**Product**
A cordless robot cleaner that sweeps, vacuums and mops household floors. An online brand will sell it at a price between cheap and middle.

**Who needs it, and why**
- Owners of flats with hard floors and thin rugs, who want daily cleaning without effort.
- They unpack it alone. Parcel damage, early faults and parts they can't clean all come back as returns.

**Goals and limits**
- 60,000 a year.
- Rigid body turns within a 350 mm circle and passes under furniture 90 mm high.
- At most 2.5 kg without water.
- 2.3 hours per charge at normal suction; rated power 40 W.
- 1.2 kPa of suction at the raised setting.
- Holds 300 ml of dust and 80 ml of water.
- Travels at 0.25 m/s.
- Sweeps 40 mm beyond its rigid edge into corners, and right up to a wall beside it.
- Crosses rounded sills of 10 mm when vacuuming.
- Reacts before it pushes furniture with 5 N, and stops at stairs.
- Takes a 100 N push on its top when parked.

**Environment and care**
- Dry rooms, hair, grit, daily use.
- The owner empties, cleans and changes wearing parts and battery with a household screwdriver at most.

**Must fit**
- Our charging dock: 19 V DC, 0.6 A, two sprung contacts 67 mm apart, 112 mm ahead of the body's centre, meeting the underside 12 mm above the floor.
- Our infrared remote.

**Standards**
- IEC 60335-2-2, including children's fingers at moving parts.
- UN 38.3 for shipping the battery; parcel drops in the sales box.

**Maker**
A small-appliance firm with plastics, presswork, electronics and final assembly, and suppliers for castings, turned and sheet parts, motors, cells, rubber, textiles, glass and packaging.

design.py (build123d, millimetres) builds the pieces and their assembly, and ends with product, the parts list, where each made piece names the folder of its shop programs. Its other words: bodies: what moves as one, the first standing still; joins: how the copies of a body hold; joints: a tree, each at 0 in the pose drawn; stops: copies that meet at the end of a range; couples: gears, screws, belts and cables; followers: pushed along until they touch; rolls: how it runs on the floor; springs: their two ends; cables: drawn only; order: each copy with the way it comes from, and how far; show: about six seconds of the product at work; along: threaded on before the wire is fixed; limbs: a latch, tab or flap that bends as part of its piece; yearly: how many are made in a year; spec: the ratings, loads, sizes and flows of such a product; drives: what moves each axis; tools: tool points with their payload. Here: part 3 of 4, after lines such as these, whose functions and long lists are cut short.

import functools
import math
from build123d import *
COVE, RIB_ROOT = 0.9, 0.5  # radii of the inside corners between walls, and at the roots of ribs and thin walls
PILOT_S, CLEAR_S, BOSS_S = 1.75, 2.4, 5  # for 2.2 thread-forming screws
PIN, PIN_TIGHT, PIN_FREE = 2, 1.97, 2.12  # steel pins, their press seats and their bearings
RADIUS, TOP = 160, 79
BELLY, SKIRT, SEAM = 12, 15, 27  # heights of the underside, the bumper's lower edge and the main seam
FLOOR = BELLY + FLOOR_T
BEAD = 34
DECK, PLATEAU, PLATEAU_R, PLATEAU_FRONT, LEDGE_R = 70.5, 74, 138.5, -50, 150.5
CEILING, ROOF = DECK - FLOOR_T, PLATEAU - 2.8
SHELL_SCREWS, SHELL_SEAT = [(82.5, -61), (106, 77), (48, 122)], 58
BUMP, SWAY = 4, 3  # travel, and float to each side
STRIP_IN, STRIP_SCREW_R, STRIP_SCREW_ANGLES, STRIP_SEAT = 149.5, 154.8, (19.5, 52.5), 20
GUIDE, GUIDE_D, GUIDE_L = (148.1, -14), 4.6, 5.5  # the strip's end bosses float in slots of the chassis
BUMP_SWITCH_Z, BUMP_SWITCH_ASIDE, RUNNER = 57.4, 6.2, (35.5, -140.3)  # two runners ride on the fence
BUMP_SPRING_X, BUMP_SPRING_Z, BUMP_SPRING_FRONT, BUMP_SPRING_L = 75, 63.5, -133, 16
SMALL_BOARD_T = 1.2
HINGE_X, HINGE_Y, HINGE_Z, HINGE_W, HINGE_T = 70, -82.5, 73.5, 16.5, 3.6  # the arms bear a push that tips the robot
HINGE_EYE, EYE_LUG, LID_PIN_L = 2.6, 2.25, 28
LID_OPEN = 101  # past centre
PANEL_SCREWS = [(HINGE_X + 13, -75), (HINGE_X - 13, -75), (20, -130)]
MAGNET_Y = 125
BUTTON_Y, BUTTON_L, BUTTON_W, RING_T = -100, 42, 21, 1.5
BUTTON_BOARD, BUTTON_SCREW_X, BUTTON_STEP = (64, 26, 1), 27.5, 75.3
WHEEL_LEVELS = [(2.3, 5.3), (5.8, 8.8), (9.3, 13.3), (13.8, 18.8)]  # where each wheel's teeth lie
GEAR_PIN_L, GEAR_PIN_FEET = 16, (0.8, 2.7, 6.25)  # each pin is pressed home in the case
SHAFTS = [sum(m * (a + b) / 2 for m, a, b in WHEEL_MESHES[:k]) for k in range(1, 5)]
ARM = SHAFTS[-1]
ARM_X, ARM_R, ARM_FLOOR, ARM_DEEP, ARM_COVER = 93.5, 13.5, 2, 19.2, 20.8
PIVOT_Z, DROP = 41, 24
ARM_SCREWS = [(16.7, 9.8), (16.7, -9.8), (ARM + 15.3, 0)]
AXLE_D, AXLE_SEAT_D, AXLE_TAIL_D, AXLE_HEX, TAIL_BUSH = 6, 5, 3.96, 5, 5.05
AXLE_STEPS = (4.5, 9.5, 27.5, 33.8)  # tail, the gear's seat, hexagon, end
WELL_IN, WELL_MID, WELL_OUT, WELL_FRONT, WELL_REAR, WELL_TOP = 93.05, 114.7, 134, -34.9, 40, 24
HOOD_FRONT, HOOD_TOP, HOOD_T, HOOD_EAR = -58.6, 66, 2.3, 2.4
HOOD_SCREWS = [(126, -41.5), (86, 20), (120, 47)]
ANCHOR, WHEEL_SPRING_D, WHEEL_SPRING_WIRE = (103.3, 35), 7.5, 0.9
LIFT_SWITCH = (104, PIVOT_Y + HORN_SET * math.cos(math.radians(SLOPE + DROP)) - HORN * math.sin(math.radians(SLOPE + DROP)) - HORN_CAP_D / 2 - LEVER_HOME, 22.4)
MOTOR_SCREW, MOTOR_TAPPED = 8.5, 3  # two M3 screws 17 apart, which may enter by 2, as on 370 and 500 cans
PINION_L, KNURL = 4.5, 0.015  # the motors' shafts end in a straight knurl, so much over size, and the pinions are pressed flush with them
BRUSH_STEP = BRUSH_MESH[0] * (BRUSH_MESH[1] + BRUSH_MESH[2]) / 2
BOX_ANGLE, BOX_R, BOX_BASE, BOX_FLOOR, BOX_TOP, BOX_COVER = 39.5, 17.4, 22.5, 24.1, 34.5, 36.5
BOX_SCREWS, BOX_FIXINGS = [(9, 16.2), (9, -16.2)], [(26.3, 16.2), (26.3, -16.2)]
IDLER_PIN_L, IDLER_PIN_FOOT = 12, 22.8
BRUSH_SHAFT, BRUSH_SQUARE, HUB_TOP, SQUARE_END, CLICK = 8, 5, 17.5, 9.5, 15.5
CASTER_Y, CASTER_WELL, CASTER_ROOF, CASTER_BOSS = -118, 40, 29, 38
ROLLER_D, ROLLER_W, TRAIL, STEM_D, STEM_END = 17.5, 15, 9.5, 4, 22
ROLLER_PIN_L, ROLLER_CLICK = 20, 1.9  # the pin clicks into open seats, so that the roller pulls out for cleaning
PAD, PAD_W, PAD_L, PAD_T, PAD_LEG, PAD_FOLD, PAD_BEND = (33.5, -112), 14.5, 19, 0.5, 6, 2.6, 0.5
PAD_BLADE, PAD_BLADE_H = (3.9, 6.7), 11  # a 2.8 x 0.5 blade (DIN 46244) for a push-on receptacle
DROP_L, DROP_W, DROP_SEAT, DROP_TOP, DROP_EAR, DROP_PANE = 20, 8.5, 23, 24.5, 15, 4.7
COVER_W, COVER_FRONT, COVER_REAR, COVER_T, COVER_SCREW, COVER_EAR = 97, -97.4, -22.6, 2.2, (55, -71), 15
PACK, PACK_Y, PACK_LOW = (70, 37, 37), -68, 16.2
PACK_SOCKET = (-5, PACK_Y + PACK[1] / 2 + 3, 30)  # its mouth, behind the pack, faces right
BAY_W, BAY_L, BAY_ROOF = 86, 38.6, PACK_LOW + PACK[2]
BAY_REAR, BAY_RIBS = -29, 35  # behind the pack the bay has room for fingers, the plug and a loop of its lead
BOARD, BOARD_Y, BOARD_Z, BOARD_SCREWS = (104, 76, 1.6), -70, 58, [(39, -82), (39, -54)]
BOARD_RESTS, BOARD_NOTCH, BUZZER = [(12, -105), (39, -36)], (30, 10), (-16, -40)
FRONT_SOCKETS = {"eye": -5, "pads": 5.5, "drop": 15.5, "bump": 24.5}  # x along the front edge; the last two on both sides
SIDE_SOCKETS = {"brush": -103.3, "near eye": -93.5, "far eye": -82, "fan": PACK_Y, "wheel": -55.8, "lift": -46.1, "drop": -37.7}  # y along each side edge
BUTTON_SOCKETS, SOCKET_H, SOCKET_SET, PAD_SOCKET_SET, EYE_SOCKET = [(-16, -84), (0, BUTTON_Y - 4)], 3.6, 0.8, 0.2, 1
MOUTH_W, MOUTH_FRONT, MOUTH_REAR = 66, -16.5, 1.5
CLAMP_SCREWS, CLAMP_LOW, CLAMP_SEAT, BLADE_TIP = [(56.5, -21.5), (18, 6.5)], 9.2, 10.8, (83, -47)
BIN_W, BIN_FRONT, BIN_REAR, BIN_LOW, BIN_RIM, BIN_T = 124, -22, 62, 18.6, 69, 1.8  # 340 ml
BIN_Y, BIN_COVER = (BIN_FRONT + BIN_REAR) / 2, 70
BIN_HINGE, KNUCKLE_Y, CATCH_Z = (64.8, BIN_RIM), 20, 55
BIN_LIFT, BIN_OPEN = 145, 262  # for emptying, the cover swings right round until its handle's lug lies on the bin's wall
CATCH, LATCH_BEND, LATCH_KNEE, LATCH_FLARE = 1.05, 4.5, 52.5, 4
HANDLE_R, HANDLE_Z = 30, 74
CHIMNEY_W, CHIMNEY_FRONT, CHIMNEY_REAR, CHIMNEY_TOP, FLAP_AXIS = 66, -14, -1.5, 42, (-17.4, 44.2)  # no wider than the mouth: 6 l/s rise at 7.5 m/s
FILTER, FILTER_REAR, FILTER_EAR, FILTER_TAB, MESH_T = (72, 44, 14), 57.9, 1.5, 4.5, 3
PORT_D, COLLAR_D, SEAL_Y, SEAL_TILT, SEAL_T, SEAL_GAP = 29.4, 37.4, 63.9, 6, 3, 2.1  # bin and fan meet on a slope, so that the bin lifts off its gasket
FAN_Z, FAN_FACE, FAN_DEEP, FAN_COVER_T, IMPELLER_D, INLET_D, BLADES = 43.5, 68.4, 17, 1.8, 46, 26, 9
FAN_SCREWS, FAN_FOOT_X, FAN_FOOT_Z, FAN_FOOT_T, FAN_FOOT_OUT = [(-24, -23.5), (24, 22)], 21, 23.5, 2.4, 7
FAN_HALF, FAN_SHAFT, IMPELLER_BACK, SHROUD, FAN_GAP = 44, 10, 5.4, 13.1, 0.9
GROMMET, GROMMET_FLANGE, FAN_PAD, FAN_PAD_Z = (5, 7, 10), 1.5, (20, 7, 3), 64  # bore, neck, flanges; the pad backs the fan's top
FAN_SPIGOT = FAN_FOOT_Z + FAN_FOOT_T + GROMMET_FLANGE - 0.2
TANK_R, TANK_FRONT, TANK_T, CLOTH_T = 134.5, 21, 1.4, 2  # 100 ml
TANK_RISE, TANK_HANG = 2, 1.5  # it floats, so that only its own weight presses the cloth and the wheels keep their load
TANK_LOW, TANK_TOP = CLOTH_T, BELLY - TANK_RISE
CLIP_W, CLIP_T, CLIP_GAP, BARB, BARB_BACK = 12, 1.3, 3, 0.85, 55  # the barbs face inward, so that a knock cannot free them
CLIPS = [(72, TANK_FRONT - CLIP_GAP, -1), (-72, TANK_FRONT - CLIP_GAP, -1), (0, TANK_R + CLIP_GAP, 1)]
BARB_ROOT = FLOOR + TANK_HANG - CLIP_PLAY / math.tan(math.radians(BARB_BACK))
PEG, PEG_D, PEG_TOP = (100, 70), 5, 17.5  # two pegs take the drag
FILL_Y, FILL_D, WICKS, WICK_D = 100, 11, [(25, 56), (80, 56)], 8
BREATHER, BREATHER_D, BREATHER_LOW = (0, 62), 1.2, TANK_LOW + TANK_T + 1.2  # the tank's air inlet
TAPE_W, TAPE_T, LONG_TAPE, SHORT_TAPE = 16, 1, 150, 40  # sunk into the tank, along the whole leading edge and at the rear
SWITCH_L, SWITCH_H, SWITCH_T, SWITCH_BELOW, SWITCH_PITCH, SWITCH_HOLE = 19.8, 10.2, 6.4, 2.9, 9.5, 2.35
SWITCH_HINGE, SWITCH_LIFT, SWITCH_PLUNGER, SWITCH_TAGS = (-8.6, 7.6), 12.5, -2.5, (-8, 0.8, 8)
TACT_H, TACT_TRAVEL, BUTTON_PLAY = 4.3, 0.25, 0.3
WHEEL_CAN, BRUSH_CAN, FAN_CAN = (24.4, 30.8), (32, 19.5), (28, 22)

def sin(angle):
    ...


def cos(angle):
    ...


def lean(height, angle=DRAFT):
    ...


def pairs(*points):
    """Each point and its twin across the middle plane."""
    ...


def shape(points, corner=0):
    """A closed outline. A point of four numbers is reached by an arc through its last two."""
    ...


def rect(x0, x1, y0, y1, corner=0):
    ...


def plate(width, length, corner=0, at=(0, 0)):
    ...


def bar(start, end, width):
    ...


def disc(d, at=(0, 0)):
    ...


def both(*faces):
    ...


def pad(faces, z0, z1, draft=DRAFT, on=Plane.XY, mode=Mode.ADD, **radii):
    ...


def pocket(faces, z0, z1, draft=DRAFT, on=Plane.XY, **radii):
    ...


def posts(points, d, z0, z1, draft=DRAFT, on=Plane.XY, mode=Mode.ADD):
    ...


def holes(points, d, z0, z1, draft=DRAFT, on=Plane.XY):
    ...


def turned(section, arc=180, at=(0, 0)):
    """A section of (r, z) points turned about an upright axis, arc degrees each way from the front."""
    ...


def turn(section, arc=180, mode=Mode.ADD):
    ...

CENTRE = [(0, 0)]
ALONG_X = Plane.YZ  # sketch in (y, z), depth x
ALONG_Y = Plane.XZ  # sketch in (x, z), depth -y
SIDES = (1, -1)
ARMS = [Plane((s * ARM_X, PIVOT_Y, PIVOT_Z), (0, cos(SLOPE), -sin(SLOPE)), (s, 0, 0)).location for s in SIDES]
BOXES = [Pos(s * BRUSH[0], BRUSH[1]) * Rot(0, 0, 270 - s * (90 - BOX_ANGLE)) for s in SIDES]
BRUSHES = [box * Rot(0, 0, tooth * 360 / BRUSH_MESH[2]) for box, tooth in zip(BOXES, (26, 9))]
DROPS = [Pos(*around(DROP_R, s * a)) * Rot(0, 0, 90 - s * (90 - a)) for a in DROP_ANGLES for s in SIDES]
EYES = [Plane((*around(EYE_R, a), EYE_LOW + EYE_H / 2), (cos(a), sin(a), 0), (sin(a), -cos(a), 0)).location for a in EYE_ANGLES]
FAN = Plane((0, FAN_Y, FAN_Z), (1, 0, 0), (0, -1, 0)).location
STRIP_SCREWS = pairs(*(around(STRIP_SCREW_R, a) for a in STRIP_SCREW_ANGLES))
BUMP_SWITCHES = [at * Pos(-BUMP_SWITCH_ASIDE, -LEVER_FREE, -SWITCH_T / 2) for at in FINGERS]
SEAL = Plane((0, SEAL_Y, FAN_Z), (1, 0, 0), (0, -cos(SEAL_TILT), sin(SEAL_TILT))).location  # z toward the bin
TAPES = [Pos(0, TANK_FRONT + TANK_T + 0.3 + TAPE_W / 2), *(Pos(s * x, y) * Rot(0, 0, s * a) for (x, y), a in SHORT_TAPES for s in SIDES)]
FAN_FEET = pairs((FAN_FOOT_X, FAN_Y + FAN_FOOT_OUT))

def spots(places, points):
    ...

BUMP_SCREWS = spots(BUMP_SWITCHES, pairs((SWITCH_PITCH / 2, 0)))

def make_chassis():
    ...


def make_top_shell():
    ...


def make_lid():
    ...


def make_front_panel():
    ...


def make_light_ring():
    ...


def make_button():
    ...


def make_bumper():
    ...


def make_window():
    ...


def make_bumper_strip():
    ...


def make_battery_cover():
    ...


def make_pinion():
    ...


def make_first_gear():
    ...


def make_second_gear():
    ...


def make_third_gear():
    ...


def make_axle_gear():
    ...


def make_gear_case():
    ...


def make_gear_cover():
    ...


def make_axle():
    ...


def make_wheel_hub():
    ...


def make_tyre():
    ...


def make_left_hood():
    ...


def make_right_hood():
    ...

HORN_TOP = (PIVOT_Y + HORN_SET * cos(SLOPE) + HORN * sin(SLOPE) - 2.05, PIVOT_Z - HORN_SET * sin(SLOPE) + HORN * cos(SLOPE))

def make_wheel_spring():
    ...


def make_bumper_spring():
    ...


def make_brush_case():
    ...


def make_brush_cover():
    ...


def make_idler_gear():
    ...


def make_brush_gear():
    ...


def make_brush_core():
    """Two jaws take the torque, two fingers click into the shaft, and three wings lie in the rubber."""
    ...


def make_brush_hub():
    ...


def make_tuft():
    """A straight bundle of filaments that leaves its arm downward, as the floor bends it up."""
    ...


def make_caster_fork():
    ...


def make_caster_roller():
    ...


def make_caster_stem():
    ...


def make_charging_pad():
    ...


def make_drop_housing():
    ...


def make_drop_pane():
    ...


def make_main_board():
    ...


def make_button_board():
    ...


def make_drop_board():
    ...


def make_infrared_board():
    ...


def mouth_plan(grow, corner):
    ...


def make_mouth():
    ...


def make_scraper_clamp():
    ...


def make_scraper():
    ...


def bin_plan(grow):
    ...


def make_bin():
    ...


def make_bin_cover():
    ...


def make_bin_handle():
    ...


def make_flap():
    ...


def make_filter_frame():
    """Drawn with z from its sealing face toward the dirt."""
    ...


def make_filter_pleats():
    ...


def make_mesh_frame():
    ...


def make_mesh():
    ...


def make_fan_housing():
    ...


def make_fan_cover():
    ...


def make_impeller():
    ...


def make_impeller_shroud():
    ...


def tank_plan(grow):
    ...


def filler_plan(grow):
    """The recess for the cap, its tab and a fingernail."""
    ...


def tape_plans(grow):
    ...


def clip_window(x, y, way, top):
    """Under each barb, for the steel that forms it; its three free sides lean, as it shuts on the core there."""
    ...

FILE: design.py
def make_tank():
    """Four wicks in its floor wet the cloth."""
    floor, rim, fill, tip = TANK_LOW + TANK_T, TANK_TOP - TANK_T, [(0, FILL_Y)], BARB_ROOT + lean(BARB, 90 - BARB_BACK)
    with BuildPart() as tank:
        pad(tank_plan(0), TANK_LOW, rim)
        pocket(tank_plan(-TANK_T), rim, floor, end=RIB_ROOT)
        pad(tape_plans(TANK_T), floor, floor + TAPE_T + RIB_ROOT)
        pocket(tank_plan(-TANK_T), rim, floor + TAPE_T, end=RIB_ROOT)
        pad(both(bar((50, 46), (50, 86), 1.3), bar((106, 56), (106, 72), 1.3), bar((12, 46), (40, 46), 1.3), bar((12, 78), (40, 78), 1.3)), floor, rim, root=RIB_ROOT)  # baffles
        pocket(tape_plans(0.3), TANK_LOW, TANK_LOW + TAPE_T)
        pad(filler_plan(1.5), floor, floor + 1.8)
        pocket(filler_plan(0), TANK_LOW, TANK_LOW + 1.9)
        holes(fill, FILL_D, TANK_LOW, floor + 1.8, 0)
        posts(pairs(*WICKS), WICK_D + 2.6, floor, floor + 0.6)
        holes(pairs(*WICKS), WICK_D - 0.6, TANK_LOW, floor + 0.6, 0)
        for x, y, way in CLIPS:
            back = y + way * CLIP_T
            pad(rect(x - CLIP_W / 2, x + CLIP_W / 2, *sorted((y - way * (CLIP_GAP + 0.8), back))), TANK_LOW, floor + 1)
            pad(rect(x - CLIP_W / 2, x + CLIP_W / 2, *sorted((y, back))), TANK_LOW, tip + 2.6)
            add(clip_window(x, y, way, BARB_ROOT), mode=Mode.SUBTRACT)
            pad(shape([(y + way * 0.3, BARB_ROOT), (y, BARB_ROOT), (y - way * BARB, tip), (y - way * BARB, tip + 0.4), (y + way * 0.1, tip + 2.6), (y + way * 0.3, tip + 2.6)]), x - CLIP_W / 4, x + CLIP_W / 4, 0, ALONG_X)
    return tank.part


def make_tank_top():
    """Its breather ends under water: air bubbles in while the cloth draws, and the feed stops when the cloth is wet."""
    rim, r = TANK_TOP - TANK_T, PEG_D / 2
    with BuildPart() as top:
        pad(tank_plan(-0.1), TANK_TOP, rim, 0)
        pad(tank_plan(-TANK_T - 0.15) - tank_plan(-TANK_T - 1.35), rim, rim - 1, 0)
        add([turned([(1, TANK_TOP), (r, TANK_TOP), (r - 0.07, PEG_TOP - 0.8), (r - 0.6, PEG_TOP), (1.1, PEG_TOP)], at=p) for p in pairs(PEG)])
        posts([BREATHER], BREATHER_D + 2.4, rim, BREATHER_LOW)
        holes([BREATHER], BREATHER_D, TANK_TOP, BREATHER_LOW)
    return top.part


def make_tank_cap():
    r, seat = FILL_D / 2, TANK_LOW + 1.9
    with BuildPart() as cap:
        turn([(0, TANK_LOW + 0.2), (r + 2.8, TANK_LOW + 0.2), (r + 2.8, seat), (r + 0.2, seat), (r + 0.2, seat + 1.5), (r + 0.55, seat + 1.9), (r - 0.4, seat + 3), (r - 1.6, seat + 3), (r - 1.8, seat), (0, seat)])
        pad(rect(r, 16, -3.5, 3.5, 2), seat, TANK_LOW + 0.2)  # pull tab
    return cap.part


# ---- Die-cut pieces: outline, opening, thickness
def die_cut(outline, opening, thickness):
    with BuildPart() as blank:
        pad(outline, 0, thickness, 0)
        if opening:
            pocket(opening, 0, thickness, 0)
    return blank.part


def make_mouth_gasket():
    with BuildSketch() as outline:
        add(rect(-MOUTH_W / 2 - 4.5, MOUTH_W / 2 + 4.5, MOUTH_FRONT - 3.7, MOUTH_REAR + 4, 3))
        add([disc(BOSS_S + 0.4, p) for p in pairs(CLAMP_SCREWS[1])], mode=Mode.SUBTRACT)  # notches for two screw bosses
    return die_cut(outline.face(), mouth_plan(-1.1, 2), 5)


def make_bin_gasket():
    return die_cut(bin_plan(0), bin_plan(-3.4), 1.5)


def make_filter_gasket():
    # at its free thickness; in place it is squeezed between the filter's frame and the bin's wall
    return die_cut(plate(FILTER[0] - 1, FILTER[1] - 1, 2), plate(FILTER[0] - 8, FILTER[1] - 8, 1.5), 3)


def make_fan_gasket():
    return die_cut(disc(COLLAR_D - 0.6), disc(PORT_D + 1.2), SEAL_T)


def make_battery_pad():
    return die_cut(plate(40, 16, 3), None, 3)


def make_fan_pad():
    return die_cut(plate(*FAN_PAD[:2], 1.5), None, FAN_PAD[2])


def make_felt_washer():
    return die_cut(disc(15), disc(BRUSH_SHAFT), 1)


def make_wick():
    return die_cut(disc(WICK_D), None, 5)


def make_cloth():
    return die_cut(tank_plan(0), None, CLOTH_T)


# ---- Bought parts
def make_switch_case():
    top = SWITCH_H - SWITCH_BELOW
    with BuildPart() as case:
        pad(rect(-SWITCH_L / 2, SWITCH_L / 2, -SWITCH_BELOW, top), 0, SWITCH_T, 0)
        chamfer(case.edges().filter_by(Axis.Z), 0.4)
        holes(pairs((SWITCH_PITCH / 2, 0)), SWITCH_HOLE, 0, SWITCH_T, 0)
        pocket(plate(2.9, 2.8, 0, (SWITCH_PLUNGER, top - 1.4)), SWITCH_T / 2 - 1.05, SWITCH_T / 2 + 1.05, 0)
        holes([SWITCH_HINGE], 1.3, SWITCH_T / 2 - 1.9, SWITCH_T / 2 + 1.9, 0)
    return case.part


def make_switch_lever():
    under = SWITCH_HINGE[1] + lean(SWITCH_PLUNGER - SWITCH_HINGE[0], SWITCH_LIFT)
    with BuildPart() as lever:
        pad([disc(1.2, SWITCH_HINGE), Pos(*SWITCH_HINGE) * Rot(0, 0, SWITCH_LIFT) * rect(0, 16, -0.15, 0.15)], SWITCH_T / 2 - 1.8, SWITCH_T / 2 + 1.8, 0)
        posts([(SWITCH_PLUNGER, SWITCH_T / 2)], 2, 1 + SWITCH_BELOW - SWITCH_H, 0.1 - under, 0, ALONG_Y)
    return lever.part


def make_switch_tags():
    with BuildPart() as tags:
        pad([plate(0.5, 6.4, 0, (x, -SWITCH_BELOW - 3.2)) for x in SWITCH_TAGS], SWITCH_T / 2 - 1.6, SWITCH_T / 2 + 1.6, 0)
        holes([(-SWITCH_BELOW - 4.2, SWITCH_T / 2)], 1.6, -10, 10, 0, ALONG_X)
    return tags.part


def make_tact_body():
    with BuildPart() as body:
        pad(plate(6, 6), 0, 3.5, 0)
        pad([plate(9, 0.7, 0, (0, s * 2.25)) for s in SIDES], 0, 0.3, 0)
        holes(CENTRE, 3.7, 3.5, 2.7 - TACT_TRAVEL, 0)
    return body.part


def make_tact_button():
    with BuildPart() as button:
        posts(CENTRE, 3.5, 2.7, TACT_H, 0)
    return button.part


def motor_can(d, length, boss, shaft):
    """The front face lies on z = 0, the can below it; two M3 holes on y."""
    with BuildPart() as can:
        turn([(0, -length), (d / 2 - 0.5, -length), (d / 2 - 0.5, 3 - length), (d / 2, 3 - length), (d / 2, -0.8), (d / 2 - 0.8, 0), (boss / 2, 0), (boss / 2, 1.7), (0, 1.7)])
        holes(CENTRE, shaft + 0.04, 1.7, 2 - length, 0)
        holes([(0, s * MOTOR_SCREW) for s in SIDES], 3, 0, -MOTOR_TAPPED, 0)
    return can.part


def motor_rotor(shaft, length, out):
    with BuildPart() as rotor:
        posts(CENTRE, shaft, 2.1 - length, 2, 0)
        posts(CENTRE, shaft + KNURL, 2, out, 0)
        chamfer(rotor.edges().group_by(Axis.Z)[-1], 0.2)
    return rotor.part


def make_wheel_motor():
    d, length = WHEEL_CAN
    with BuildPart() as motor:
        add(motor_can(d, length, 6.45, PIN))
        posts(CENTRE, d - 1, -length, -length - 1.6, 0)  # Hall board
        posts(CENTRE, 13, -length, -length - 5, 0)  # cap over the magnet disc
        pad(plate(3.6, 9, 0, (-9.2, 0)), -length, -length - 5.5, 0)  # socket
    return motor.part


def make_wheel_rotor():
    return motor_rotor(PIN, WHEEL_CAN[1], WHEEL_LEVELS[0][0] + PINION_L)


def make_brush_motor():
    d, length = BRUSH_CAN
    with BuildPart() as motor:
        add(motor_can(d, length, 6.45, PIN))
        posts(CENTRE, 8, -length, -length - 1.5, 0)
        pad([plate(0.4, 2.4, 0, p) for p in pairs((8, 0))], -length, -length - 2.5, 0)
    return motor.part


def make_brush_rotor():
    return motor_rotor(PIN, BRUSH_CAN[1], 4 + PINION_L)


def make_fan_motor():
    d, length = FAN_CAN
    with BuildPart() as motor:
        add(motor_can(d, length, 8, 3))
        posts(CENTRE, d + 2, -length, -length - 1.6, 0)  # driver board
        pad(plate(10, 5, 0, (7, 0)), -length, -length - 6, 0)  # socket
    return motor.part


def make_fan_rotor():
    return motor_rotor(3, FAN_CAN[1], FAN_SHAFT)


def make_battery():
    """Four 18650 cells, two by two, with their protection board in a shrunk sleeve."""
    with BuildPart() as pack:
        pad(plate(PACK[1], PACK[2], 9), -PACK[0] / 2, PACK[0] / 2, 0, ALONG_X)
        fillet(pack.faces().filter_by(Axis.X).edges(), 1.5)
        x, y, z = Vector(PACK_SOCKET) - Vector(0, PACK_Y, PACK_LOW + PACK[2] / 2)
        pad(plate(10, 6.2, 0, (x + 5, y - 0.1)), z - 5, z + 5, 0)  # three-way socket, 2.5 pitch
    return pack.part


def make_tape(length):
    with BuildPart() as tape:
        pad(plate(length, TAPE_W, 2), CLOTH_T, CLOTH_T + TAPE_T, 0)
    return tape.part


def make_fan_mount():
    """A grommet, with its groove from z = 0."""
    (bore, neck, flange), low, high = (d / 2 for d in GROMMET), -GROMMET_FLANGE, FAN_FOOT_T + GROMMET_FLANGE
    with BuildPart() as grommet:
        turn([(bore, low), (flange - 0.4, low), (flange, low + 0.4), (flange, 0), (neck, 0), (neck, FAN_FOOT_T), (flange, FAN_FOOT_T), (flange, high - 0.4), (flange - 0.4, high), (bore, high)])
    return grommet.part


def make_washer():
    return die_cut(disc(8), disc(2.7), 0.8)


def make_bush(bore, d, length):
    with BuildPart() as bush:
        turn([(bore / 2, 0), (d / 2, 0), (d / 2, length), (bore / 2, length)])
        chamfer(bush.edges().filter_by(GeomType.CIRCLE), 0.3)
    return bush.part


@functools.cache
def make_dowel(length, d=PIN):
    with BuildPart() as dowel:
        posts(CENTRE, d, 0, length, 0)
        chamfer(dowel.edges().filter_by(GeomType.CIRCLE), 0.2)
    return dowel.part


def make_knurled_pin(length, start, end):
    """A hinge pin for plastics, with a band of straight knurl."""
    with BuildPart() as pin:
        add(make_dowel(length))
        pad([Rot(0, 0, a) * rect(0, PIN / 2 + 0.02, -0.08, 0.08) for a in range(0, 360, 45)], start, end, 0)
    return pin.part


@functools.cache
def make_screw(d, length):
    """Pan head with a cross recess: 2.2 and 2.9 form their own thread, 3 is metric."""
    head, high, tip, point = {2.2: (2.1, 1.83, 0.2, 1.76), 2.9: (2.75, 2.41, 0.3, 2.32), 3: (2.8, 2.4, 1.15, 0.36)}[d]
    with BuildPart() as screw:
        turn([(0, -length), (tip, -length), (d / 2, point - length), (d / 2, 0), (head, 0), (head, 0.55 * high), (0.62 * head, high), (0, high)])
        pocket([plate(1.15 * head, 0.25 * head), plate(0.25 * head, 1.15 * head)], high, 0.4 * high, 0)
    return screw.part


# ---- Assembly
UP, DOWN, LEFT, RIGHT, FRONT, REAR = (0, 0, 1), (0, 0, -1), (1, 0, 0), (-1, 0, 0), (0, -1, 0), (0, 1, 0)
FLIP = Rot(180, 0, 0)
AXLES = [arm * Pos(ARM, 0) for arm in ARMS]
BRUSH_MOTORS = [box * Pos(2 * BRUSH_STEP, 0, BOX_COVER) * FLIP for box in BOXES]
CASTER = Pos(0, CASTER_Y)
ROLLER = (0, CASTER_Y - TRAIL, ROLLER_D / 2)
FILTER_SEAT = Plane((0, FILTER_REAR, BIN_LOW + BIN_T + FILTER[1] / 2), LEFT, FRONT).location
FAN_MOTOR = FAN * Rot(0, 0, 90)
TACT = Pos(0, BUTTON_Y, DECK + BUTTON_BOARD[2])
SWITCHES = [Pos(*LIFT_SWITCH), Plane((-LIFT_SWITCH[0], LIFT_SWITCH[1], LIFT_SWITCH[2] + SWITCH_T), RIGHT, DOWN).location, *BUMP_SWITCHES]


def laid(middle, way, length):
    """Where a pin lies that has its middle here."""
    return Plane(Vector(middle) - Vector(way) * length / 2, z_dir=way).location


def from_above(points, z):
    return [Pos(x, y, z) for x, y in points]


def from_below(points, z):
    return [Pos(x, y, z) * FLIP for x, y in points]


if __name__ == "__main__":
    gear_case, gear_cover, pinion, axle, axle_gear = make_gear_case(), make_gear_cover(), make_pinion(), make_axle(), make_axle_gear()
    first_gear, second_gear, third_gear, wheel_hub, tyre = make_first_gear(), make_second_gear(), make_third_gear(), make_wheel_hub(), make_tyre()
    brush_case, brush_cover, idler_gear, brush_gear = make_brush_case(), make_brush_cover(), make_idler_gear(), make_brush_gear()
    brush_hub, tuft, drop_housing, charging_contact = make_brush_hub(), make_tuft(), make_drop_housing(), make_charging_pad()
    assembly = Compound(children=[
        make_chassis(),  # Chassis-1
        make_top_shell(),  # Top shell-1
        *[at * make_screw(2.9, 9.5) for at in from_below(pairs(*SHELL_SCREWS), SHELL_SEAT - 2)],  # Shell screw
        make_lid(),  # Lid-1
        *[laid((s * HINGE_X, HINGE_Y, HINGE_Z), (s, 0, 0), LID_PIN_L) * make_knurled_pin(LID_PIN_L, 21.6, 24.4) for s in SIDES],  # Lid pin
        *[Pos(0, MAGNET_Y, z) * make_dowel(3, 6) for z in (PLATEAU - 3, PLATEAU + 0.2)],  # Magnet
        make_front_panel(),  # Front panel-1
        *[at * make_screw(2.2, 6.5) for at in from_below(pairs(*PANEL_SCREWS), CEILING)],  # Panel screw
        Pos(0, BUTTON_Y) * make_light_ring(),  # Light ring-1
        Pos(0, BUTTON_Y) * make_button(),  # Button-1
        Pos(0, BUTTON_Y, DECK) * make_button_board(),  # Button board-1
        TACT * make_tact_body(),  # Tact switch-1
        TACT * make_tact_button(),  # Tact plunger-1
        *[TACT * Pos(s * BUTTON_SCREW_X, 0) * make_screw(2.2, 6.5) for s in SIDES],  # Button board screw
        make_bumper(),  # Bumper-1
        make_window(),  # Window-1
        make_bumper_strip(),  # Bumper strip-1
        *[at * make_screw(2.2, 13) for at in from_below([*STRIP_SCREWS, *pairs(GUIDE)], STRIP_SEAT)],  # Strip screw
        *[Plane((s * BUMP_SPRING_X, BUMP_SPRING_FRONT, BUMP_SPRING_Z), z_dir=REAR).location * make_bumper_spring() for s in SIDES],  # Bumper spring
        *[at * make_switch_case() for at in SWITCHES],  # Microswitch
        *[at * make_switch_lever() for at in SWITCHES],  # Switch lever
        *[at * make_switch_tags() for at in SWITCHES],  # Switch terminals
        *[at * make_screw(2.2, 13) for at in from_below(BUMP_SCREWS, BUMP_SWITCH_Z)],  # Switch screw
        *[arm * gear_case for arm in ARMS],  # Gear case
        *[arm * gear_cover for arm in ARMS],  # Gear cover
        *[arm * Pos(x, y, ARM_COVER) * make_screw(2.2, 9.5) for arm in ARMS for x, y in ARM_SCREWS],  # Gear cover screw
        *[arm * make_wheel_motor() for arm in ARMS],  # Wheel motor
        *[arm * make_wheel_rotor() for arm in ARMS],  # Wheel rotor
        *[arm * Pos(0, s * MOTOR_SCREW, ARM_FLOOR) * make_screw(3, 4) for arm in ARMS for s in SIDES],  # Wheel motor screw
        *[arm * Pos(0, 0, WHEEL_LEVELS[0][0]) * pinion for arm in ARMS],  # Wheel pinion
        *[arm * Pos(x, 0, foot) * make_dowel(GEAR_PIN_L) for arm in ARMS for x, foot in zip(SHAFTS, GEAR_PIN_FEET)],  # Gear pin
        *[arm * Pos(SHAFTS[0], 0) * first_gear for arm in ARMS],  # First gear
        *[arm * Pos(SHAFTS[1], 0) * second_gear for arm in ARMS],  # Second gear
        *[arm * Pos(SHAFTS[2], 0) * third_gear for arm in ARMS],  # Third gear
        *[at * axle_gear for at in AXLES],  # Axle gear
        *[at * axle for at in AXLES],  # Axle
        *[at * Pos(0, 0, ARM_DEEP) * make_bush(6, 10, 6) for at in AXLES],  # Bush
        *[at * Pos(0, 0, TAIL_BUSH) * make_bush(4, 8, 4) for at in AXLES],  # Tail bush
        *[at * wheel_hub for at in AXLES],  # Wheel hub
        *[at * tyre for at in AXLES],  # Tyre
        *[at * Pos(0, 0, AXLE_STEPS[3] + 1.8) * make_screw(3, 8) for at in AXLES],  # Wheel screw
        *[Plane((s * ANCHOR[0], *HORN_TOP), z_dir=REAR).location * make_wheel_spring() for s in SIDES],  # Wheel spring
        make_left_hood(),  # Left hood-1
        make_right_hood(),  # Right hood-1
        *[at * make_screw(2.9, 9.5) for at in from_above(pairs(*HOOD_SCREWS), WELL_TOP + HOOD_EAR)],  # Hood screw
        *[box * brush_case for box in BOXES],  # Brush case
        *[box * brush_cover for box in BOXES],  # Brush cover
        *[at * make_screw(2.2, 9.5) for at in from_above(spots(BOXES, BOX_SCREWS), BOX_COVER)],  # Brush cover screw
        *[at * make_screw(2.2, 19) for at in from_above(spots(BOXES, BOX_FIXINGS), BOX_COVER)],  # Brush drive screw
        *[at * make_brush_motor() for at in BRUSH_MOTORS],  # Brush motor
        *[at * make_brush_rotor() for at in BRUSH_MOTORS],  # Brush rotor
        *[at * Pos(0, s * MOTOR_SCREW, BOX_COVER - BOX_TOP) * make_screw(3, 4) for at in BRUSH_MOTORS for s in SIDES],  # Brush motor screw
        *[at * Pos(0, 0, 4) * pinion for at in BRUSH_MOTORS],  # Brush pinion
        *[box * Pos(BRUSH_STEP, 0, IDLER_PIN_FOOT) * make_dowel(IDLER_PIN_L) for box in BOXES],  # Idler pin
        *[box * Pos(BRUSH_STEP, 0) * idler_gear for box in BOXES],  # Idler gear
        *[at * brush_gear for at in BRUSHES],  # Brush gear
        *[at * Pos(0, 0, HUB_TOP) * make_felt_washer() for at in BRUSHES],  # Felt washer
        *[at * make_brush_core() for at in BRUSHES],  # Brush core
        *[at * brush_hub for at in BRUSHES],  # Brush hub
        *[at * Rot(0, 0, a) * tuft for at in BRUSHES for a in (0, 120, 240)],  # Tuft
        CASTER * make_caster_fork(),  # Caster fork-1
        CASTER * make_caster_stem(),  # Caster stem-1
        laid(ROLLER, LEFT, 0) * make_caster_roller(),  # Caster roller-1
        laid(ROLLER, LEFT, ROLLER_PIN_L) * make_dowel(ROLLER_PIN_L),  # Roller pin-1
        *[Pos(x, y, BELLY + 0.5 - PAD_T) * charging_contact for x, y in pairs(PAD)],  # Charging pad
        *[at * drop_housing for at in DROPS],  # Drop housing
        *[at * Pos(s * DROP_PANE, 0, BELLY + 1) * make_drop_pane() for at in DROPS for s in SIDES],  # Drop pane
        *[at * Pos(0, 0, DROP_TOP) * make_drop_board() for at in DROPS],  # Drop board
        *[at * Pos(DROP_EAR, 0, DROP_TOP + SMALL_BOARD_T) * make_screw(2.2, 9.5) for at in DROPS],  # Drop screw
        *[at * make_infrared_board() for at in EYES],  # Infrared board
        Pos(0, BOARD_Y, BOARD_Z) * make_main_board(),  # Main board-1
        *[at * make_screw(2.2, 6.5) for at in from_above(pairs(*BOARD_SCREWS), BOARD_Z + BOARD[2])],  # Main board screw
        Pos(0, PACK_Y, PACK_LOW + PACK[2] / 2) * make_battery(),  # Battery-1
        Pos(0, PACK_Y, BELLY + COVER_T) * make_battery_pad(),  # Battery pad-1
        make_battery_cover(),  # Battery cover-1
        *[at * make_screw(2.9, 9.5) for at in from_below(pairs(COVER_SCREW), BELLY + COVER_T + 0.4)],  # Battery cover screw
        make_mouth(),  # Mouth-1
        Pos(0, 0, FLOOR) * make_mouth_gasket(),  # Mouth gasket-1
        make_scraper(),  # Scraper-1
        make_scraper_clamp(),  # Scraper clamp-1
        *[at * make_screw(2.2, 6.5) for at in from_below(pairs(*CLAMP_SCREWS), CLAMP_SEAT)],  # Scraper screw
        make_bin(),  # Bin-1
        Pos(0, *FLAP_AXIS) * make_flap(),  # Flap-1
        *[laid((s * (BIN_W / 2 - 15.4), *FLAP_AXIS), (s, 0, 0), 30) * make_knurled_pin(30, 28, 29.8) for s in SIDES],  # Flap pin
        make_bin_cover(),  # Bin cover-1
        Pos(0, 0, BIN_COVER - 1.5) * make_bin_gasket(),  # Bin gasket-1
        *[laid((BIN_HINGE[0], BIN_Y + s * KNUCKLE_Y, BIN_HINGE[1]), REAR, 10) * make_knurled_pin(10, 3.6, 6.4) for s in SIDES],  # Bin hinge pin
        Pos(0, BIN_Y, HANDLE_Z) * make_bin_handle(),  # Bin handle-1
        *[laid((s * (HANDLE_R + 1.7), BIN_Y, HANDLE_Z), (s, 0, 0), 8) * make_knurled_pin(8, 5.2, 7.8) for s in SIDES],  # Handle pin
        FILTER_SEAT * make_filter_frame(),  # Filter frame-1
        FILTER_SEAT * make_filter_pleats(),  # Filter pleats-1
        FILTER_SEAT * Pos(0, 0, -2.7) * make_filter_gasket(),  # Filter gasket-1
        FILTER_SEAT * Pos(0, 0, FILTER[2]) * make_mesh_frame(),  # Mesh frame-1
        FILTER_SEAT * Pos(0, 0, FILTER[2]) * make_mesh(),  # Mesh-1
        FAN * make_fan_housing(),  # Fan housing-1
        FAN * make_fan_cover(),  # Fan cover-1
        *[FAN * at * make_screw(2.2, 13) for at in from_below(FAN_SCREWS, 0)],  # Fan cover screw
        FAN_MOTOR * make_fan_motor(),  # Fan motor-1
        FAN_MOTOR * make_fan_rotor(),  # Fan rotor-1
        *[FAN_MOTOR * Pos(0, s * MOTOR_SCREW, 2) * make_screw(3, 4) for s in SIDES],  # Fan motor screw
        FAN * make_impeller(),  # Impeller-1
        FAN * make_impeller_shroud(),  # Impeller shroud-1
        SEAL * Pos(0, 0, -SEAL_GAP) * make_fan_gasket(),  # Fan gasket-1
        FAN * Pos(0, FAN_PAD_Z - FAN_Z, -FAN_PAD[2]) * make_fan_pad(),  # Fan pad-1
        *[at * make_fan_mount() for at in from_above(FAN_FEET, FAN_FOOT_Z)],  # Fan mount
        *[at * make_washer() for at in from_above(FAN_FEET, FAN_SPIGOT)],  # Fan washer
        *[at * make_screw(2.2, 9.5) for at in from_above(FAN_FEET, FAN_SPIGOT + 0.8)],  # Fan foot screw
        make_tank(),  # Tank-1
        make_tank_top(),  # Tank top-1
        Pos(0, FILL_Y) * make_tank_cap(),  # Tank cap-1
        *[at * make_wick() for at in from_above(pairs(*WICKS), CLOTH_T)],  # Wick
        TAPES[0] * make_tape(LONG_TAPE),  # Front hook tape-1
        *[at * make_tape(SHORT_TAPE) for at in TAPES[1:]],  # Hook tape
        make_cloth(),  # Cloth-1
    ])


# ---- Product
BLUE, GLOSS, BLACK, GREY, WHITE = "#27374b plastic", "#333d4c gloss plastic", "#141517 plastic", "#55585c plastic", "#e9e7e0 plastic"
TAPPED = [{"male": False, "d": 3, "pitch": 0.5, "from": [0, s * MOTOR_SCREW, 0], "to": [0, s * MOTOR_SCREW, -MOTOR_TAPPED]} for s in SIDES]
WHEEL_MOTOR, BRUSH_MOTOR = "DC motor 370, 12 V 3 W 5600 rpm, knurled shaft, with Hall encoder", "DC motor RF-500, 12 V 1 W 4500 rpm, knurled shaft"
FAN_DRIVE, MICROSWITCH = "brushless motor 28 x 22 with driver, 14.4 V 20 W 19000 rpm", "subminiature microswitch with lever, 20 x 10, 5 A, solder"
TACTILE = "tactile switch 6 x 6 x 4.3, surface mount, 1.6 N"


def made(material, finish, *names, **words):
    return {name: {"folder": name.lower().replace(" ", "_"), "material": material, "finish": finish, **words} for name in names}


def standard(size, *names):
    return {name: {"bought": size} for name in names}


def sold(name, bought, material, finish, grams, **words):
    return {name: {"bought": bought, "material": material, "finish": finish, "grams": grams, **words}}


def knurled(name, length):
    return sold(name, f"knurled pin {PIN} x {length}, stainless", "stainless steel 304", "stainless steel", round(0.0248 * length, 2))


def some(name, count, group=0):
    """The names of so many copies: the first lot, or the second."""
    return [f"{name}-{group * count + k + 1}" for k in range(count)]


def put(copies, way=None, travel=30):
    step = {"put": [copies] if isinstance(copies, str) else copies}
    return {**step, "from": list(way), "travel": travel} if way else step


def built(name, steps, way, travel):
    return [{"group": name, "steps": steps}, put("@" + name, way, travel)]


def place(at, *point):
    return [round(v, 3) for v in (at * Pos(*point)).position]


def heading(at, *way):
    return [round(v, 4) for v in (at * Pos(*way)).position - at.position]


def hinge(name, on, at, axis, **words):
    return {"name": name, "type": "hinge", "on": on, "moves": name, "at": list(at), "axis": list(axis), **words}


def slide(name, axis, travel, at, **words):
    return {"name": name, "type": "slide", "on": "frame", "moves": name, "at": list(at), "axis": list(axis), "range": [0, travel], **words}


HANDS = list(enumerate(("left", "right")))
LEVERS = ["left lift lever", "right lift lever", "left bump lever", "right bump lever"]
TRAIN = [("rotor", "Wheel pinion"), ("first gear", "First gear"), ("second gear", "Second gear"), ("third gear", "Third gear"), ("wheel", "Axle gear")]
HOODS = ["Left hood-1", "Right hood-1"]


def wheel_module(k):
    one, out, inward = lambda name: f"{name}-{k + 1}", (SIDES[k], 0, 0), (-SIDES[k], 0, 0)
    return built(one("wheel module"), [
        put(one("Gear case")), put(one("Tail bush"), out),
        put([one("Wheel motor"), one("Wheel rotor")], inward), put(some("Wheel motor screw", 2, k), out), put(one("Wheel pinion"), out), put(some("Gear pin", 3, k), out),
        put(one("First gear"), out), put(one("Second gear"), out), put(one("Third gear"), out),
        *built(one("output"), [put(one("Axle")), put(one("Axle gear"), inward)], out, 30),
        *built(one("cover"), [put(one("Gear cover")), put(one("Bush"), inward, 20)], out, 30), put(some("Gear cover screw", 3, k), out),
        *built(one("wheel"), [put(one("Wheel hub")), put(one("Tyre"), out, 20)], out, 20), put(one("Wheel screw"), out, 20)], UP, 90)


def brush_drive(k):
    one = lambda name: f"{name}-{k + 1}"
    return built(one("brush drive"), [
        put(one("Brush case")), put(one("Brush gear"), UP), put(one("Idler gear"), UP),
        *built(one("motor plate"), [put(one("Brush cover")), put([one("Brush motor"), one("Brush rotor")], UP), put(some("Brush motor screw", 2, k), DOWN, 20),
                                    put(one("Brush pinion"), DOWN, 20), put(one("Idler pin"), DOWN, 20)], UP, 30), put(some("Brush cover screw", 2, k), UP)], UP, 70)


def side_brush(k):
    return built(f"brush-{k + 1}", [put([f"Brush core-{k + 1}", *some("Tuft", 3, k)]), put(f"Brush hub-{k + 1}", UP, 15)], DOWN, 30)


def switch(k):
    return [f"{name}-{k}" for name in ("Microswitch", "Switch lever", "Switch terminals")]


def cable(d, finish, start, out, via, end, into, body="frame", shift=lambda k, way: Vector()):
    points = [Vector(p) for p in (start, *via, end)]
    ways = [Vector(way).normalized() for way in (out, *(b - a for a, b in zip(points, points[2:])), into)]
    through = [["frame", [round(v, 2) for v in point + shift(k, way)], [round(v, 3) for v in way]] for k, (point, way) in enumerate(zip(points, ways))]
    through[-1][0] = body
    return {"d": d, "finish": finish, "through": through}


def loom(cores, start, out, via, end, into, across, body="frame"):
    """Cores that lie side by side in each plug, and bunched between; across is the direction of the far plug's row."""
    def core(n):
        row, angle, first = (n - (cores - 1) / 2) * PLUG_PITCH, n * 360 / cores, Vector(out).cross(Vector(UP))
        def shift(k, way):
            if k in (0, len(via) + 1):
                return (Vector(across) if k else first) * row
            side = way.cross(Vector(UP)).normalized()
            return (side * cos(angle) + side.cross(way) * sin(angle)) * CORE_D / 2 / sin(180 / cores)
        return cable(CORE_D, CORE_COLOURS[n], start, out, via, end, into, body, shift)
    return [core(n) for n in range(cores)]


PLUG_Z, PLUG_PITCH, CORE_D = BOARD_Z + BOARD[2] + SOCKET_H / 2, 1.25, 0.9
RED, DARK, PALE, *_ = CORE_COLOURS = [f"{colour} plastic" for colour in ("red", "black", "white", "yellow", "blue", "green")]


def at_front(x, core=0, inset=SOCKET_SET):
    return (x + 0.6 * core, BOARD_Y - BOARD[1] / 2 + inset, PLUG_Z), FRONT

def at_eye(n):
    return place(EYES[n], 0, EYE_SOCKET, -SOCKET_H / 2), DOWN, heading(EYES[n], *RIGHT)


def side_cables(k):
    s, hand = SIDES[k], HANDS[k][1]
    route = lambda *points: [(s * x, y, z) for x, y, z in points]
    at_side = lambda name, core=0: ((s * (BOARD[0] / 2 - SOCKET_SET), SIDE_SOCKETS[name] + 0.6 * core, PLUG_Z), (s, 0, 0))
    drop = lambda n: (place(DROPS[n + k], 0, 0, DROP_TOP + SMALL_BOARD_T + SOCKET_H), DOWN, heading(DROPS[n + k], *RIGHT))
    brush_tag = lambda x: place(BRUSH_MOTORS[k], x, 0, -BRUSH_CAN[1] - 2.5)
    lift_tag = lambda n: place(SWITCHES[k], SWITCH_TAGS[n], -SWITCH_BELOW - 4.2, SWITCH_T / 2 + s * 1.6)
    bump_tag = lambda n: place(SWITCHES[2 + k], SWITCH_TAGS[n], -SWITCH_BELOW - 4.2, SWITCH_T / 2 + s * 1.6)
    blade = s * PAD[0] + sum(PAD_BLADE) / 2, PAD[1] - PAD_L / 2 + PAD_T / 2, BELLY + PAD_BLADE_H
    return [
        *loom(6, *at_side("wheel"), route((59.5, -58.5, 60), (62, -60, 51.5)), place(ARMS[k], -11, 0, -WHEEL_CAN[1] - 3.5), heading(ARMS[k], *LEFT), heading(ARMS[k], *REAR), f"{hand} arm"),
        cable(1.1, RED, *at_side("brush", -2), route((57, -106.5, 64.5), (57.5, -112.5, 64.5)), brush_tag(8), DOWN),
        cable(1.1, DARK, *at_side("brush", 2), route((62, -103, 64.5)), brush_tag(-8), DOWN),
        cable(1, DARK, *at_side("lift", -1), route((66, -48, 59), (73.5, -59, 52), (79, -69, 44), (92, -68.5, 38.5)), lift_tag(0), DOWN),
        cable(1, RED, *at_side("lift", 1), route((66, -46.8, 60), (74, -58, 53.5), (79, -69.5, 46), (99, -68.5, 39)), lift_tag(1), DOWN),
        cable(1, DARK, *at_front(s * FRONT_SOCKETS["bump"], -s), route((24, -114, 55), (27, -113, 38), (32, -107, 24), (38, -100, 28), (41, -97.5, 35), (47, -92.5, 36), (60, -85, 42), (78, -82, 45)), bump_tag(0), UP),
        cable(1, RED, *at_front(s * FRONT_SOCKETS["bump"], s), route((25.5, -114, 55), (28.5, -113, 39), (33, -107, 25.5), (38, -100, 29.5), (41, -97.5, 36.5), (47, -92.5, 37.5), (60, -84, 43), (85, -78, 45)), bump_tag(1), UP),
        *loom(4, *at_front(s * FRONT_SOCKETS["drop"]), route((18, -119, 58), (28, -131, 45)), *drop(0)),
        *loom(4, *at_side("drop"), route((66, -41, 62), (74, -56, 57.5), (78, -70, 50), (98, -74, 47), (112, -75.3, 41)), *drop(2)),
        *loom(5, *at_side("near eye"), route((72, -95, 62.5), (86, -102.5, 60)), *at_eye(1 + k)),
        *loom(5, *at_side("far eye"), route((61, -88, 60.5), (79, -90, 53), (100, -80, 50.5), (119, -67, 56), (129, -52, 61.5)), *at_eye(3 + k)),
        cable(1.2, (DARK, RED)[k], *at_front(FRONT_SOCKETS["pads"], 1.25 * s, PAD_SOCKET_SET), [(4.5 + s, -117, 57), *route((18.5, -121.5, 46)), (blade[0] - s * 2, blade[1], 37)], blade, DOWN),
    ]


def battery_lead(colour, pitch):
    """From the main board down through the bay's roof, and in a loop behind the pack: 40 longer than it needs to be plugged in outside the bay."""
    (x, socket, z), side, lane, turn_at = PACK_SOCKET, BAY_W / 2 - 4, BAY_REAR - 4, -22
    y, z, middle, r = PACK_Y + pitch, z + pitch, (lane + socket) / 2, (lane - socket) / 2
    loop = [(turn_at - r * sin(a), middle + r * cos(a), z) for a in range(0, 181, 45)]
    way = [(side - 3, y, 59.5), (side, y, 51), (side, y, z + 9), (side, y + 2.6, z + 2.6), (side, y + 9, z), (side, lane - 9, z), (side - 2.6, lane - 2.6, z), (side - 9, lane, z), (15, lane, z), (-14, lane, z), *loop]
    return cable(1.3, colour, (BOARD_NOTCH[0] - 8, y, PLUG_Z + 1), LEFT, way, (x, socket, z), LEFT)


FAN_STEPS = [put("Fan housing-1"), put(["Fan motor-1", "Fan rotor-1"], REAR), put(some("Fan motor screw", 2), FRONT),
             *built("impeller", [put("Impeller-1"), put("Impeller shroud-1", FRONT, 10)], FRONT, 30), put("Fan cover-1", FRONT, 20), put(some("Fan cover screw", 2), REAR, 40), put("Fan gasket-1", FRONT, 10),
             put(["Fan pad-1", *some("Fan mount", 2)], REAR, 40)]
BIN_STEPS = [put("Bin-1"), put("Flap-1", UP, 40), put("Flap pin-1", LEFT, 35), put("Flap pin-2", RIGHT, 35),
             *built("filter", [put("Filter frame-1"), put("Filter pleats-1", FRONT, 20), put("Filter gasket-1", REAR, 10)], UP, 60),
             *built("pre-filter", [put("Mesh frame-1"), put("Mesh-1", REAR, 10)], UP, 60),
             *built("bin cover", [put("Bin cover-1"), put("Bin gasket-1", DOWN, 20), put("Bin handle-1", UP, 10), put("Handle pin-1", LEFT, 45), put("Handle pin-2", RIGHT, 45)], UP, 30),
             put("Bin hinge pin-1", REAR, 30), put("Bin hinge pin-2", FRONT, 30)]
TOP_STEPS = [put("Top shell-1"), put("Magnet-1", UP, 15), put(switch(3), DOWN, 60), put(switch(4), DOWN, 60), put(some("Switch screw", 4), DOWN, 60),
             *built("button board", [put("Button board-1"), put(["Tact switch-1", "Tact plunger-1"], UP, 10)], UP, 15), put(some("Button board screw", 2), UP, 20),
             put("Button-1", UP, 15), put("Light ring-1", UP, 15), *built("bin", BIN_STEPS, UP, 70),
             *built("lid", [put("Lid-1"), put("Magnet-2", DOWN, 25), put("Lid pin-1", LEFT, 90), put("Lid pin-2", RIGHT, 90)], UP, 30),
             put("Front panel-1", UP, 20), put(some("Panel screw", 6), DOWN, 60)]
ALL_TAPES = ["Front hook tape-1", *some("Hook tape", 4)]
TANK_STEPS = [put("Tank-1"), put(some("Wick", 4), UP, 20), put("Tank top-1", UP, 15), put("Tank cap-1", DOWN, 10), put(ALL_TAPES, DOWN, 10), put("Cloth-1", DOWN, 10)]

product = {
    "name": "Sweeping, vacuuming and mopping robot",
    "yearly": 60000,
    "pieces": {
        **made("ABS", BLUE, "Chassis", "Top shell", "Bumper", "Bumper strip", "Battery cover", "Scraper clamp"),
        **made("ABS", GLOSS, "Lid", "Front panel", "Button"),
        **made("ABS", BLACK, "Gear case", "Gear cover", "Wheel hub", "Left hood", "Right hood", "Drop housing", "Fan housing", "Fan cover", "Impeller", "Impeller shroud", "Filter frame", "Bin handle"),
        **made("ABS", GREY, "Tank", "Tank top"),
        **made("ABS", "#c0281e plastic", "Mouth"),
        **made("PC", "#08080a gloss plastic", "Window"),
        **made("PC", "clear", "Light ring", "Drop pane"),
        **made("ABS", "clear", "Bin", "Bin cover", "Flap"),
        **made("PP", GREY, "Mesh frame"),
        **made("acetal (POM)", WHITE, "First gear", "Third gear", "Idler gear"),
        **made("acetal (POM)", BLACK, "Caster fork", "Brush case", "Brush cover", "Brush core"),
        **made("PA6", WHITE, "Second gear", "Axle gear", "Brush gear"),
        **made("PA6", BLACK, "Caster roller"),
        **made("TPE", "black rubber", "Tyre", "Scraper", "Brush hub"),
        **made("silicone", "grey rubber", "Tank cap"),
        **made("brass C360", "brass", "Wheel pinion", "Brush pinion", folder="pinion"),
        **made("cold-heading steel C10C", "nickel", "Caster stem"),
        **made("cold-heading steel C10C", "nickel", "Axle", threads=[{"male": False, "d": 3, "pitch": 0.5, "from": [0, 0, AXLE_STEPS[3]], "to": [0, 0, AXLE_STEPS[3] - 7.2]}]),
        **made("brass C260", "nickel", "Charging pad", set=True),
        **made("stainless steel 304", "stainless steel", "Wheel spring", "Bumper spring"),
        **made("FR4", "green plastic", "Main board", "Button board", "Drop board", "Infrared board"),
        # soft open-cell polyurethane, 5 kPa at 40%: the fan's gasket presses with 1.5 N, the filter's with 3 N
        **made("foam", "black rubber", "Mouth gasket", "Bin gasket", "Filter gasket", "Fan gasket", "Fan pad", "Battery pad"),
        **made("felt", "grey felt", "Felt washer", "Wick"),
        **made("fabric", "#5d6875 fabric", "Cloth"),
        **standard("TAPPING 2.9x9.5", "Shell screw", "Hood screw", "Battery cover screw"),
        **standard("TAPPING 2.2x6.5", "Panel screw", "Button board screw", "Main board screw", "Scraper screw"),
        **standard("TAPPING 2.2x9.5", "Gear cover screw", "Brush cover screw", "Drop screw", "Fan foot screw"),
        **standard("TAPPING 2.2x13", "Strip screw", "Switch screw", "Fan cover screw"),
        **standard("TAPPING 2.2x19", "Brush drive screw"),
        **standard("ISO7045 M3x4", "Wheel motor screw", "Brush motor screw", "Fan motor screw"),
        **standard("ISO7045 M3x8", "Wheel screw"),
        **standard("ISO2338 2x12", "Idler pin"), **standard(f"ISO2338 2x{GEAR_PIN_L}", "Gear pin"), **standard(f"ISO2338 2x{ROLLER_PIN_L}", "Roller pin"),
        **sold("Fan washer", "wide washer 2.7 x 8 x 0.8, DIN 9021", "steel", "zinc steel", 0.28),
        **knurled("Handle pin", 8), **knurled("Bin hinge pin", 10), **knurled("Lid pin", LID_PIN_L), **knurled("Flap pin", 30),
        **standard("MAGNET 6x3", "Magnet"),
        **sold("Bush", "sintered bronze bush 6 x 10 x 6", "sintered bronze", "bronze", 1.99), **sold("Tail bush", "sintered bronze bush 4 x 8 x 4", "sintered bronze", "bronze", 1),
        **sold("Wheel motor", WHEEL_MOTOR, "steel", "zinc steel", 58, threads=TAPPED), **sold("Wheel rotor", WHEEL_MOTOR, "steel", "steel", 0.9),
        **sold("Brush motor", BRUSH_MOTOR, "steel", "zinc steel", 45, threads=TAPPED), **sold("Brush rotor", BRUSH_MOTOR, "steel", "steel", 0.7),
        **sold("Fan motor", FAN_DRIVE, "steel", "zinc steel", 53, threads=TAPPED), **sold("Fan rotor", FAN_DRIVE, "steel", "steel", 1.7),
        **sold("Microswitch", MICROSWITCH, "pbt", BLACK, 1.3), **sold("Switch lever", MICROSWITCH, "stainless steel 301", "stainless steel", 0.15),
        **sold("Switch terminals", MICROSWITCH, "brass", "brass", 0.28),
        **sold("Tact switch", TACTILE, "pa6", BLACK, 0.25), **sold("Tact plunger", TACTILE, "pom", BLACK, 0.025),
        **sold("Battery", "lithium-ion pack 4S1P 18650, 14.4 V 2600 mAh, with protection board, thermistor and 3-way socket", "PVC", "#2f6fc0 plastic", 200),
        **sold("Tuft", "bundle of nylon brush filaments 0.2 x 69", "nylon", "#18191a plastic", 0.82),
        **sold("Filter pleats", "pleated HEPA filter paper H11, 12 deep", "paper", "white paper", 2.5),
        **sold("Mesh", "polypropylene filter mesh, 80 mesh", "PP", "white fabric", 0.3),
        **sold("Fan mount", "rubber grommet 5 x 7 x 10, groove 2.4", "rubber NBR", "black rubber", 0.25),
        **sold("Front hook tape", f"hook-and-loop tape {TAPE_W} x {LONG_TAPE}, hook side self-adhesive", "fabric", "black fabric", 1),
        **sold("Hook tape", f"hook-and-loop tape {TAPE_W} x {SHORT_TAPE}, hook side self-adhesive", "fabric", "black fabric", 0.27),
    },
    "bodies": {
        "frame": ["Chassis-1"],
        "bumper": ["Bumper-1", "Window-1", "Bumper strip-1", *some("Strip screw", 6)],
        "lid": ["Lid-1", "Magnet-2", *some("Lid pin", 2)],
        "button": ["Button-1", "Tact plunger-1"],
        **{f"{hand} arm": [*(f"{name}-{k + 1}" for name in ("Gear case", "Gear cover", "Wheel motor", "Bush", "Tail bush")), *some("Gear cover screw", 3, k), *some("Wheel motor screw", 2, k), *some("Gear pin", 3, k)] for k, hand in HANDS},
        **{f"{hand} wheel": [f"{name}-{k + 1}" for name in ("Axle", "Axle gear", "Wheel hub", "Tyre", "Wheel screw")] for k, hand in HANDS},
        **{f"{hand} rotor": [f"Wheel rotor-{k + 1}", f"Wheel pinion-{k + 1}"] for k, hand in HANDS},
        **{f"{hand} {body}": [f"{name}-{k + 1}"] for k, hand in HANDS for body, name in (*TRAIN[1:4], ("idler", "Idler gear"))},
        **{f"{hand} brush": [f"Brush gear-{k + 1}", f"Brush core-{k + 1}", f"Brush hub-{k + 1}", f"Felt washer-{k + 1}", *some("Tuft", 3, k)] for k, hand in HANDS},
        **{f"{hand} brush rotor": [f"Brush rotor-{k + 1}", f"Brush pinion-{k + 1}"] for k, hand in HANDS},
        **{lever: [f"Switch lever-{k + 1}"] for k, lever in enumerate(LEVERS)},
        "fan": ["Fan rotor-1", "Impeller-1", "Impeller shroud-1"],
        "caster": ["Caster fork-1", "Caster stem-1", "Roller pin-1"],
        "roller": ["Caster roller-1"],
        "bin": ["Bin-1", *some("Flap pin", 2), *some("Bin hinge pin", 2), "Filter frame-1", "Filter pleats-1", "Filter gasket-1", "Mesh frame-1", "Mesh-1"],
        "flap": ["Flap-1"],
        "bin cover": ["Bin cover-1", "Bin gasket-1", *some("Handle pin", 2)],
        "handle": ["Bin handle-1"],
        "tank": ["Tank-1", "Tank top-1", "Tank cap-1", *some("Wick", 4), *ALL_TAPES, "Cloth-1"],
    },
    "joins": [
        ["Window-1", "Bumper-1", "glue"], ["Magnet-1", "Top shell-1", "glue"], ["Magnet-2", "Lid-1", "glue"], ["Tact switch-1", "Button board-1", "solder"],
        *[[f"{a}-{k}", f"{b}-{k}", "press"] for k in (1, 2) for a, b in (("Wheel pinion", "Wheel rotor"), ("Brush pinion", "Brush rotor"), ("Axle gear", "Axle"), ("Bush", "Gear cover"), ("Tail bush", "Gear case"), ("Idler pin", "Brush cover"))],
        *[[f"Brush core-{k}", f"Brush gear-{k}", "snap"] for k in (1, 2)],
        # thread locker on the screws that turn or shake
        *[[f"Wheel screw-{k}", f"Axle-{k}", "glue"] for k in (1, 2)],
        *[[screw, f"{motor}-{k + 1}", "glue"] for motor, count in (("Wheel motor", 2), ("Brush motor", 2), ("Fan motor", 1)) for k in range(count) for screw in some(f"{motor} screw", 2, k)],
        *[[pin, f"Gear case-{k + 1}", "press"] for k, _ in HANDS for pin in some("Gear pin", 3, k)],
        *[[f"Tyre-{k}", f"Wheel hub-{k}", "overmould"] for k in (1, 2)],
        *[[f"Brush hub-{k + 1}", insert, "overmould"] for k, _ in HANDS for insert in (f"Brush core-{k + 1}", *some("Tuft", 3, k))],
        *[[pin, holder, "press"] for name, holder in (("Lid pin", "Lid-1"), ("Bin hinge pin", "Bin-1"), ("Flap pin", "Bin-1"), ("Handle pin", "Bin cover-1"), ("Microswitch", "Chassis-1")) for pin in some(name, 2)],
        ["Caster stem-1", "Caster fork-1", "press"], ["Roller pin-1", "Caster fork-1", "snap"], ["Mouth-1", "Chassis-1", "snap"], ["Impeller-1", "Fan rotor-1", "press"],
        *[[contact, "Chassis-1", "stake"] for contact in some("Charging pad", 2)],
        *[[pane, f"Drop housing-{k + 1}", "glue"] for k in range(4) for pane in some("Drop pane", 2, k)],
        *[[f"{a}-1", f"{b}-1", "glue"] for a, b in (("Mouth gasket", "Chassis"), ("Bin gasket", "Bin cover"), ("Filter gasket", "Filter frame"), ("Filter pleats", "Filter frame"),
                                                    ("Fan gasket", "Fan cover"), ("Fan pad", "Fan housing"), ("Battery pad", "Battery cover"))],
        ["Impeller shroud-1", "Impeller-1", "weld"], ["Mesh-1", "Mesh frame-1", "weld"], ["Tank top-1", "Tank-1", "weld"], ["Tank-1", "Chassis-1", "snap"], ["Tank cap-1", "Tank-1", "snap"],
        *[[wick, "Tank-1", "press"] for wick in some("Wick", 4)],
        *[[tape, other, how] for tape in ALL_TAPES for other, how in (("Tank-1", "glue"), ("Cloth-1", "sew"))],
    ],
    "joints": [
        *[hinge(f"{hand} arm", "frame", place(ARMS[k], 0, 0, 10), RIGHT, range=[0, DROP], lifted=True) for k, hand in HANDS],
        *[hinge(f"{hand} {body}", f"{hand} arm", place(ARMS[k], x, 0, 10), LEFT) for k, hand in HANDS for (body, _), x in zip(TRAIN, (0, *SHAFTS))],
        *[hinge(f"{hand} {body}", "frame", place(BOXES[k], n * BRUSH_STEP, 0, BOX_FLOOR), (0, 0, -SIDES[k])) for k, hand in HANDS for n, body in enumerate(("brush", "idler", "brush rotor"))],
        hinge("fan", "frame", place(FAN, 0, 0, 0), FRONT),
        hinge("caster", "frame", (0, CASTER_Y, CASTER_ROOF), UP), hinge("roller", "caster", ROLLER, LEFT),
        slide("bumper", REAR, BUMP, (0, -RADIUS, BEAD)),
        {**slide("tank", UP, TANK_RISE, (0, PEG[1], BELLY), lifted=True), "range": [-TANK_HANG, TANK_RISE]},
        *[hinge(lever, "frame", place(at, *SWITCH_HINGE, SWITCH_T / 2), heading(at, *DOWN), range=[0, SWITCH_LIFT]) for lever, at in zip(LEVERS, SWITCHES)],
        {**slide("button", DOWN, TACT_TRAVEL, (0, BUTTON_Y, TOP)), "range": [-BUTTON_PLAY, TACT_TRAVEL]},
        hinge("lid", "frame", (0, HINGE_Y, HINGE_Z), LEFT, range=[0, LID_OPEN], holds_by="hand"),  # magnets keep it shut, and its weight open on the stop
        slide("bin", UP, BIN_LIFT, (0, BIN_Y, BIN_LOW), comes_out=True, holds_by="hand", after={"lid": LID_OPEN}),
        hinge("handle", "bin cover", (0, BIN_Y, HANDLE_Z), LEFT, range=[0, 180], holds_by="hand", after={"lid": LID_OPEN}),
        hinge("bin cover", "bin", (BIN_HINGE[0], BIN_Y, BIN_HINGE[1]), REAR, range=[0, BIN_OPEN], holds_by="hand", after={"lid": LID_OPEN, "bin": BIN_LIFT, "bin latch": LATCH_BEND}),
        hinge("flap", "bin", (0, *FLAP_AXIS), LEFT, range=[0, 60], holds_by="load"),
    ],
    "limbs": [{"name": "bin latch", "of": "Bin cover-1", "box": [[-BIN_W / 2 - LATCH_FLARE - 2, BIN_Y - 9, LATCH_KNEE - LATCH_FLARE - 1], [-BIN_W / 2, BIN_Y + 9, BIN_COVER - 0.5]],
               "at": [-BIN_W / 2 - 0.9, BIN_Y, BIN_COVER - 0.5], "axis": list(REAR), "range": [0, LATCH_BEND]}],
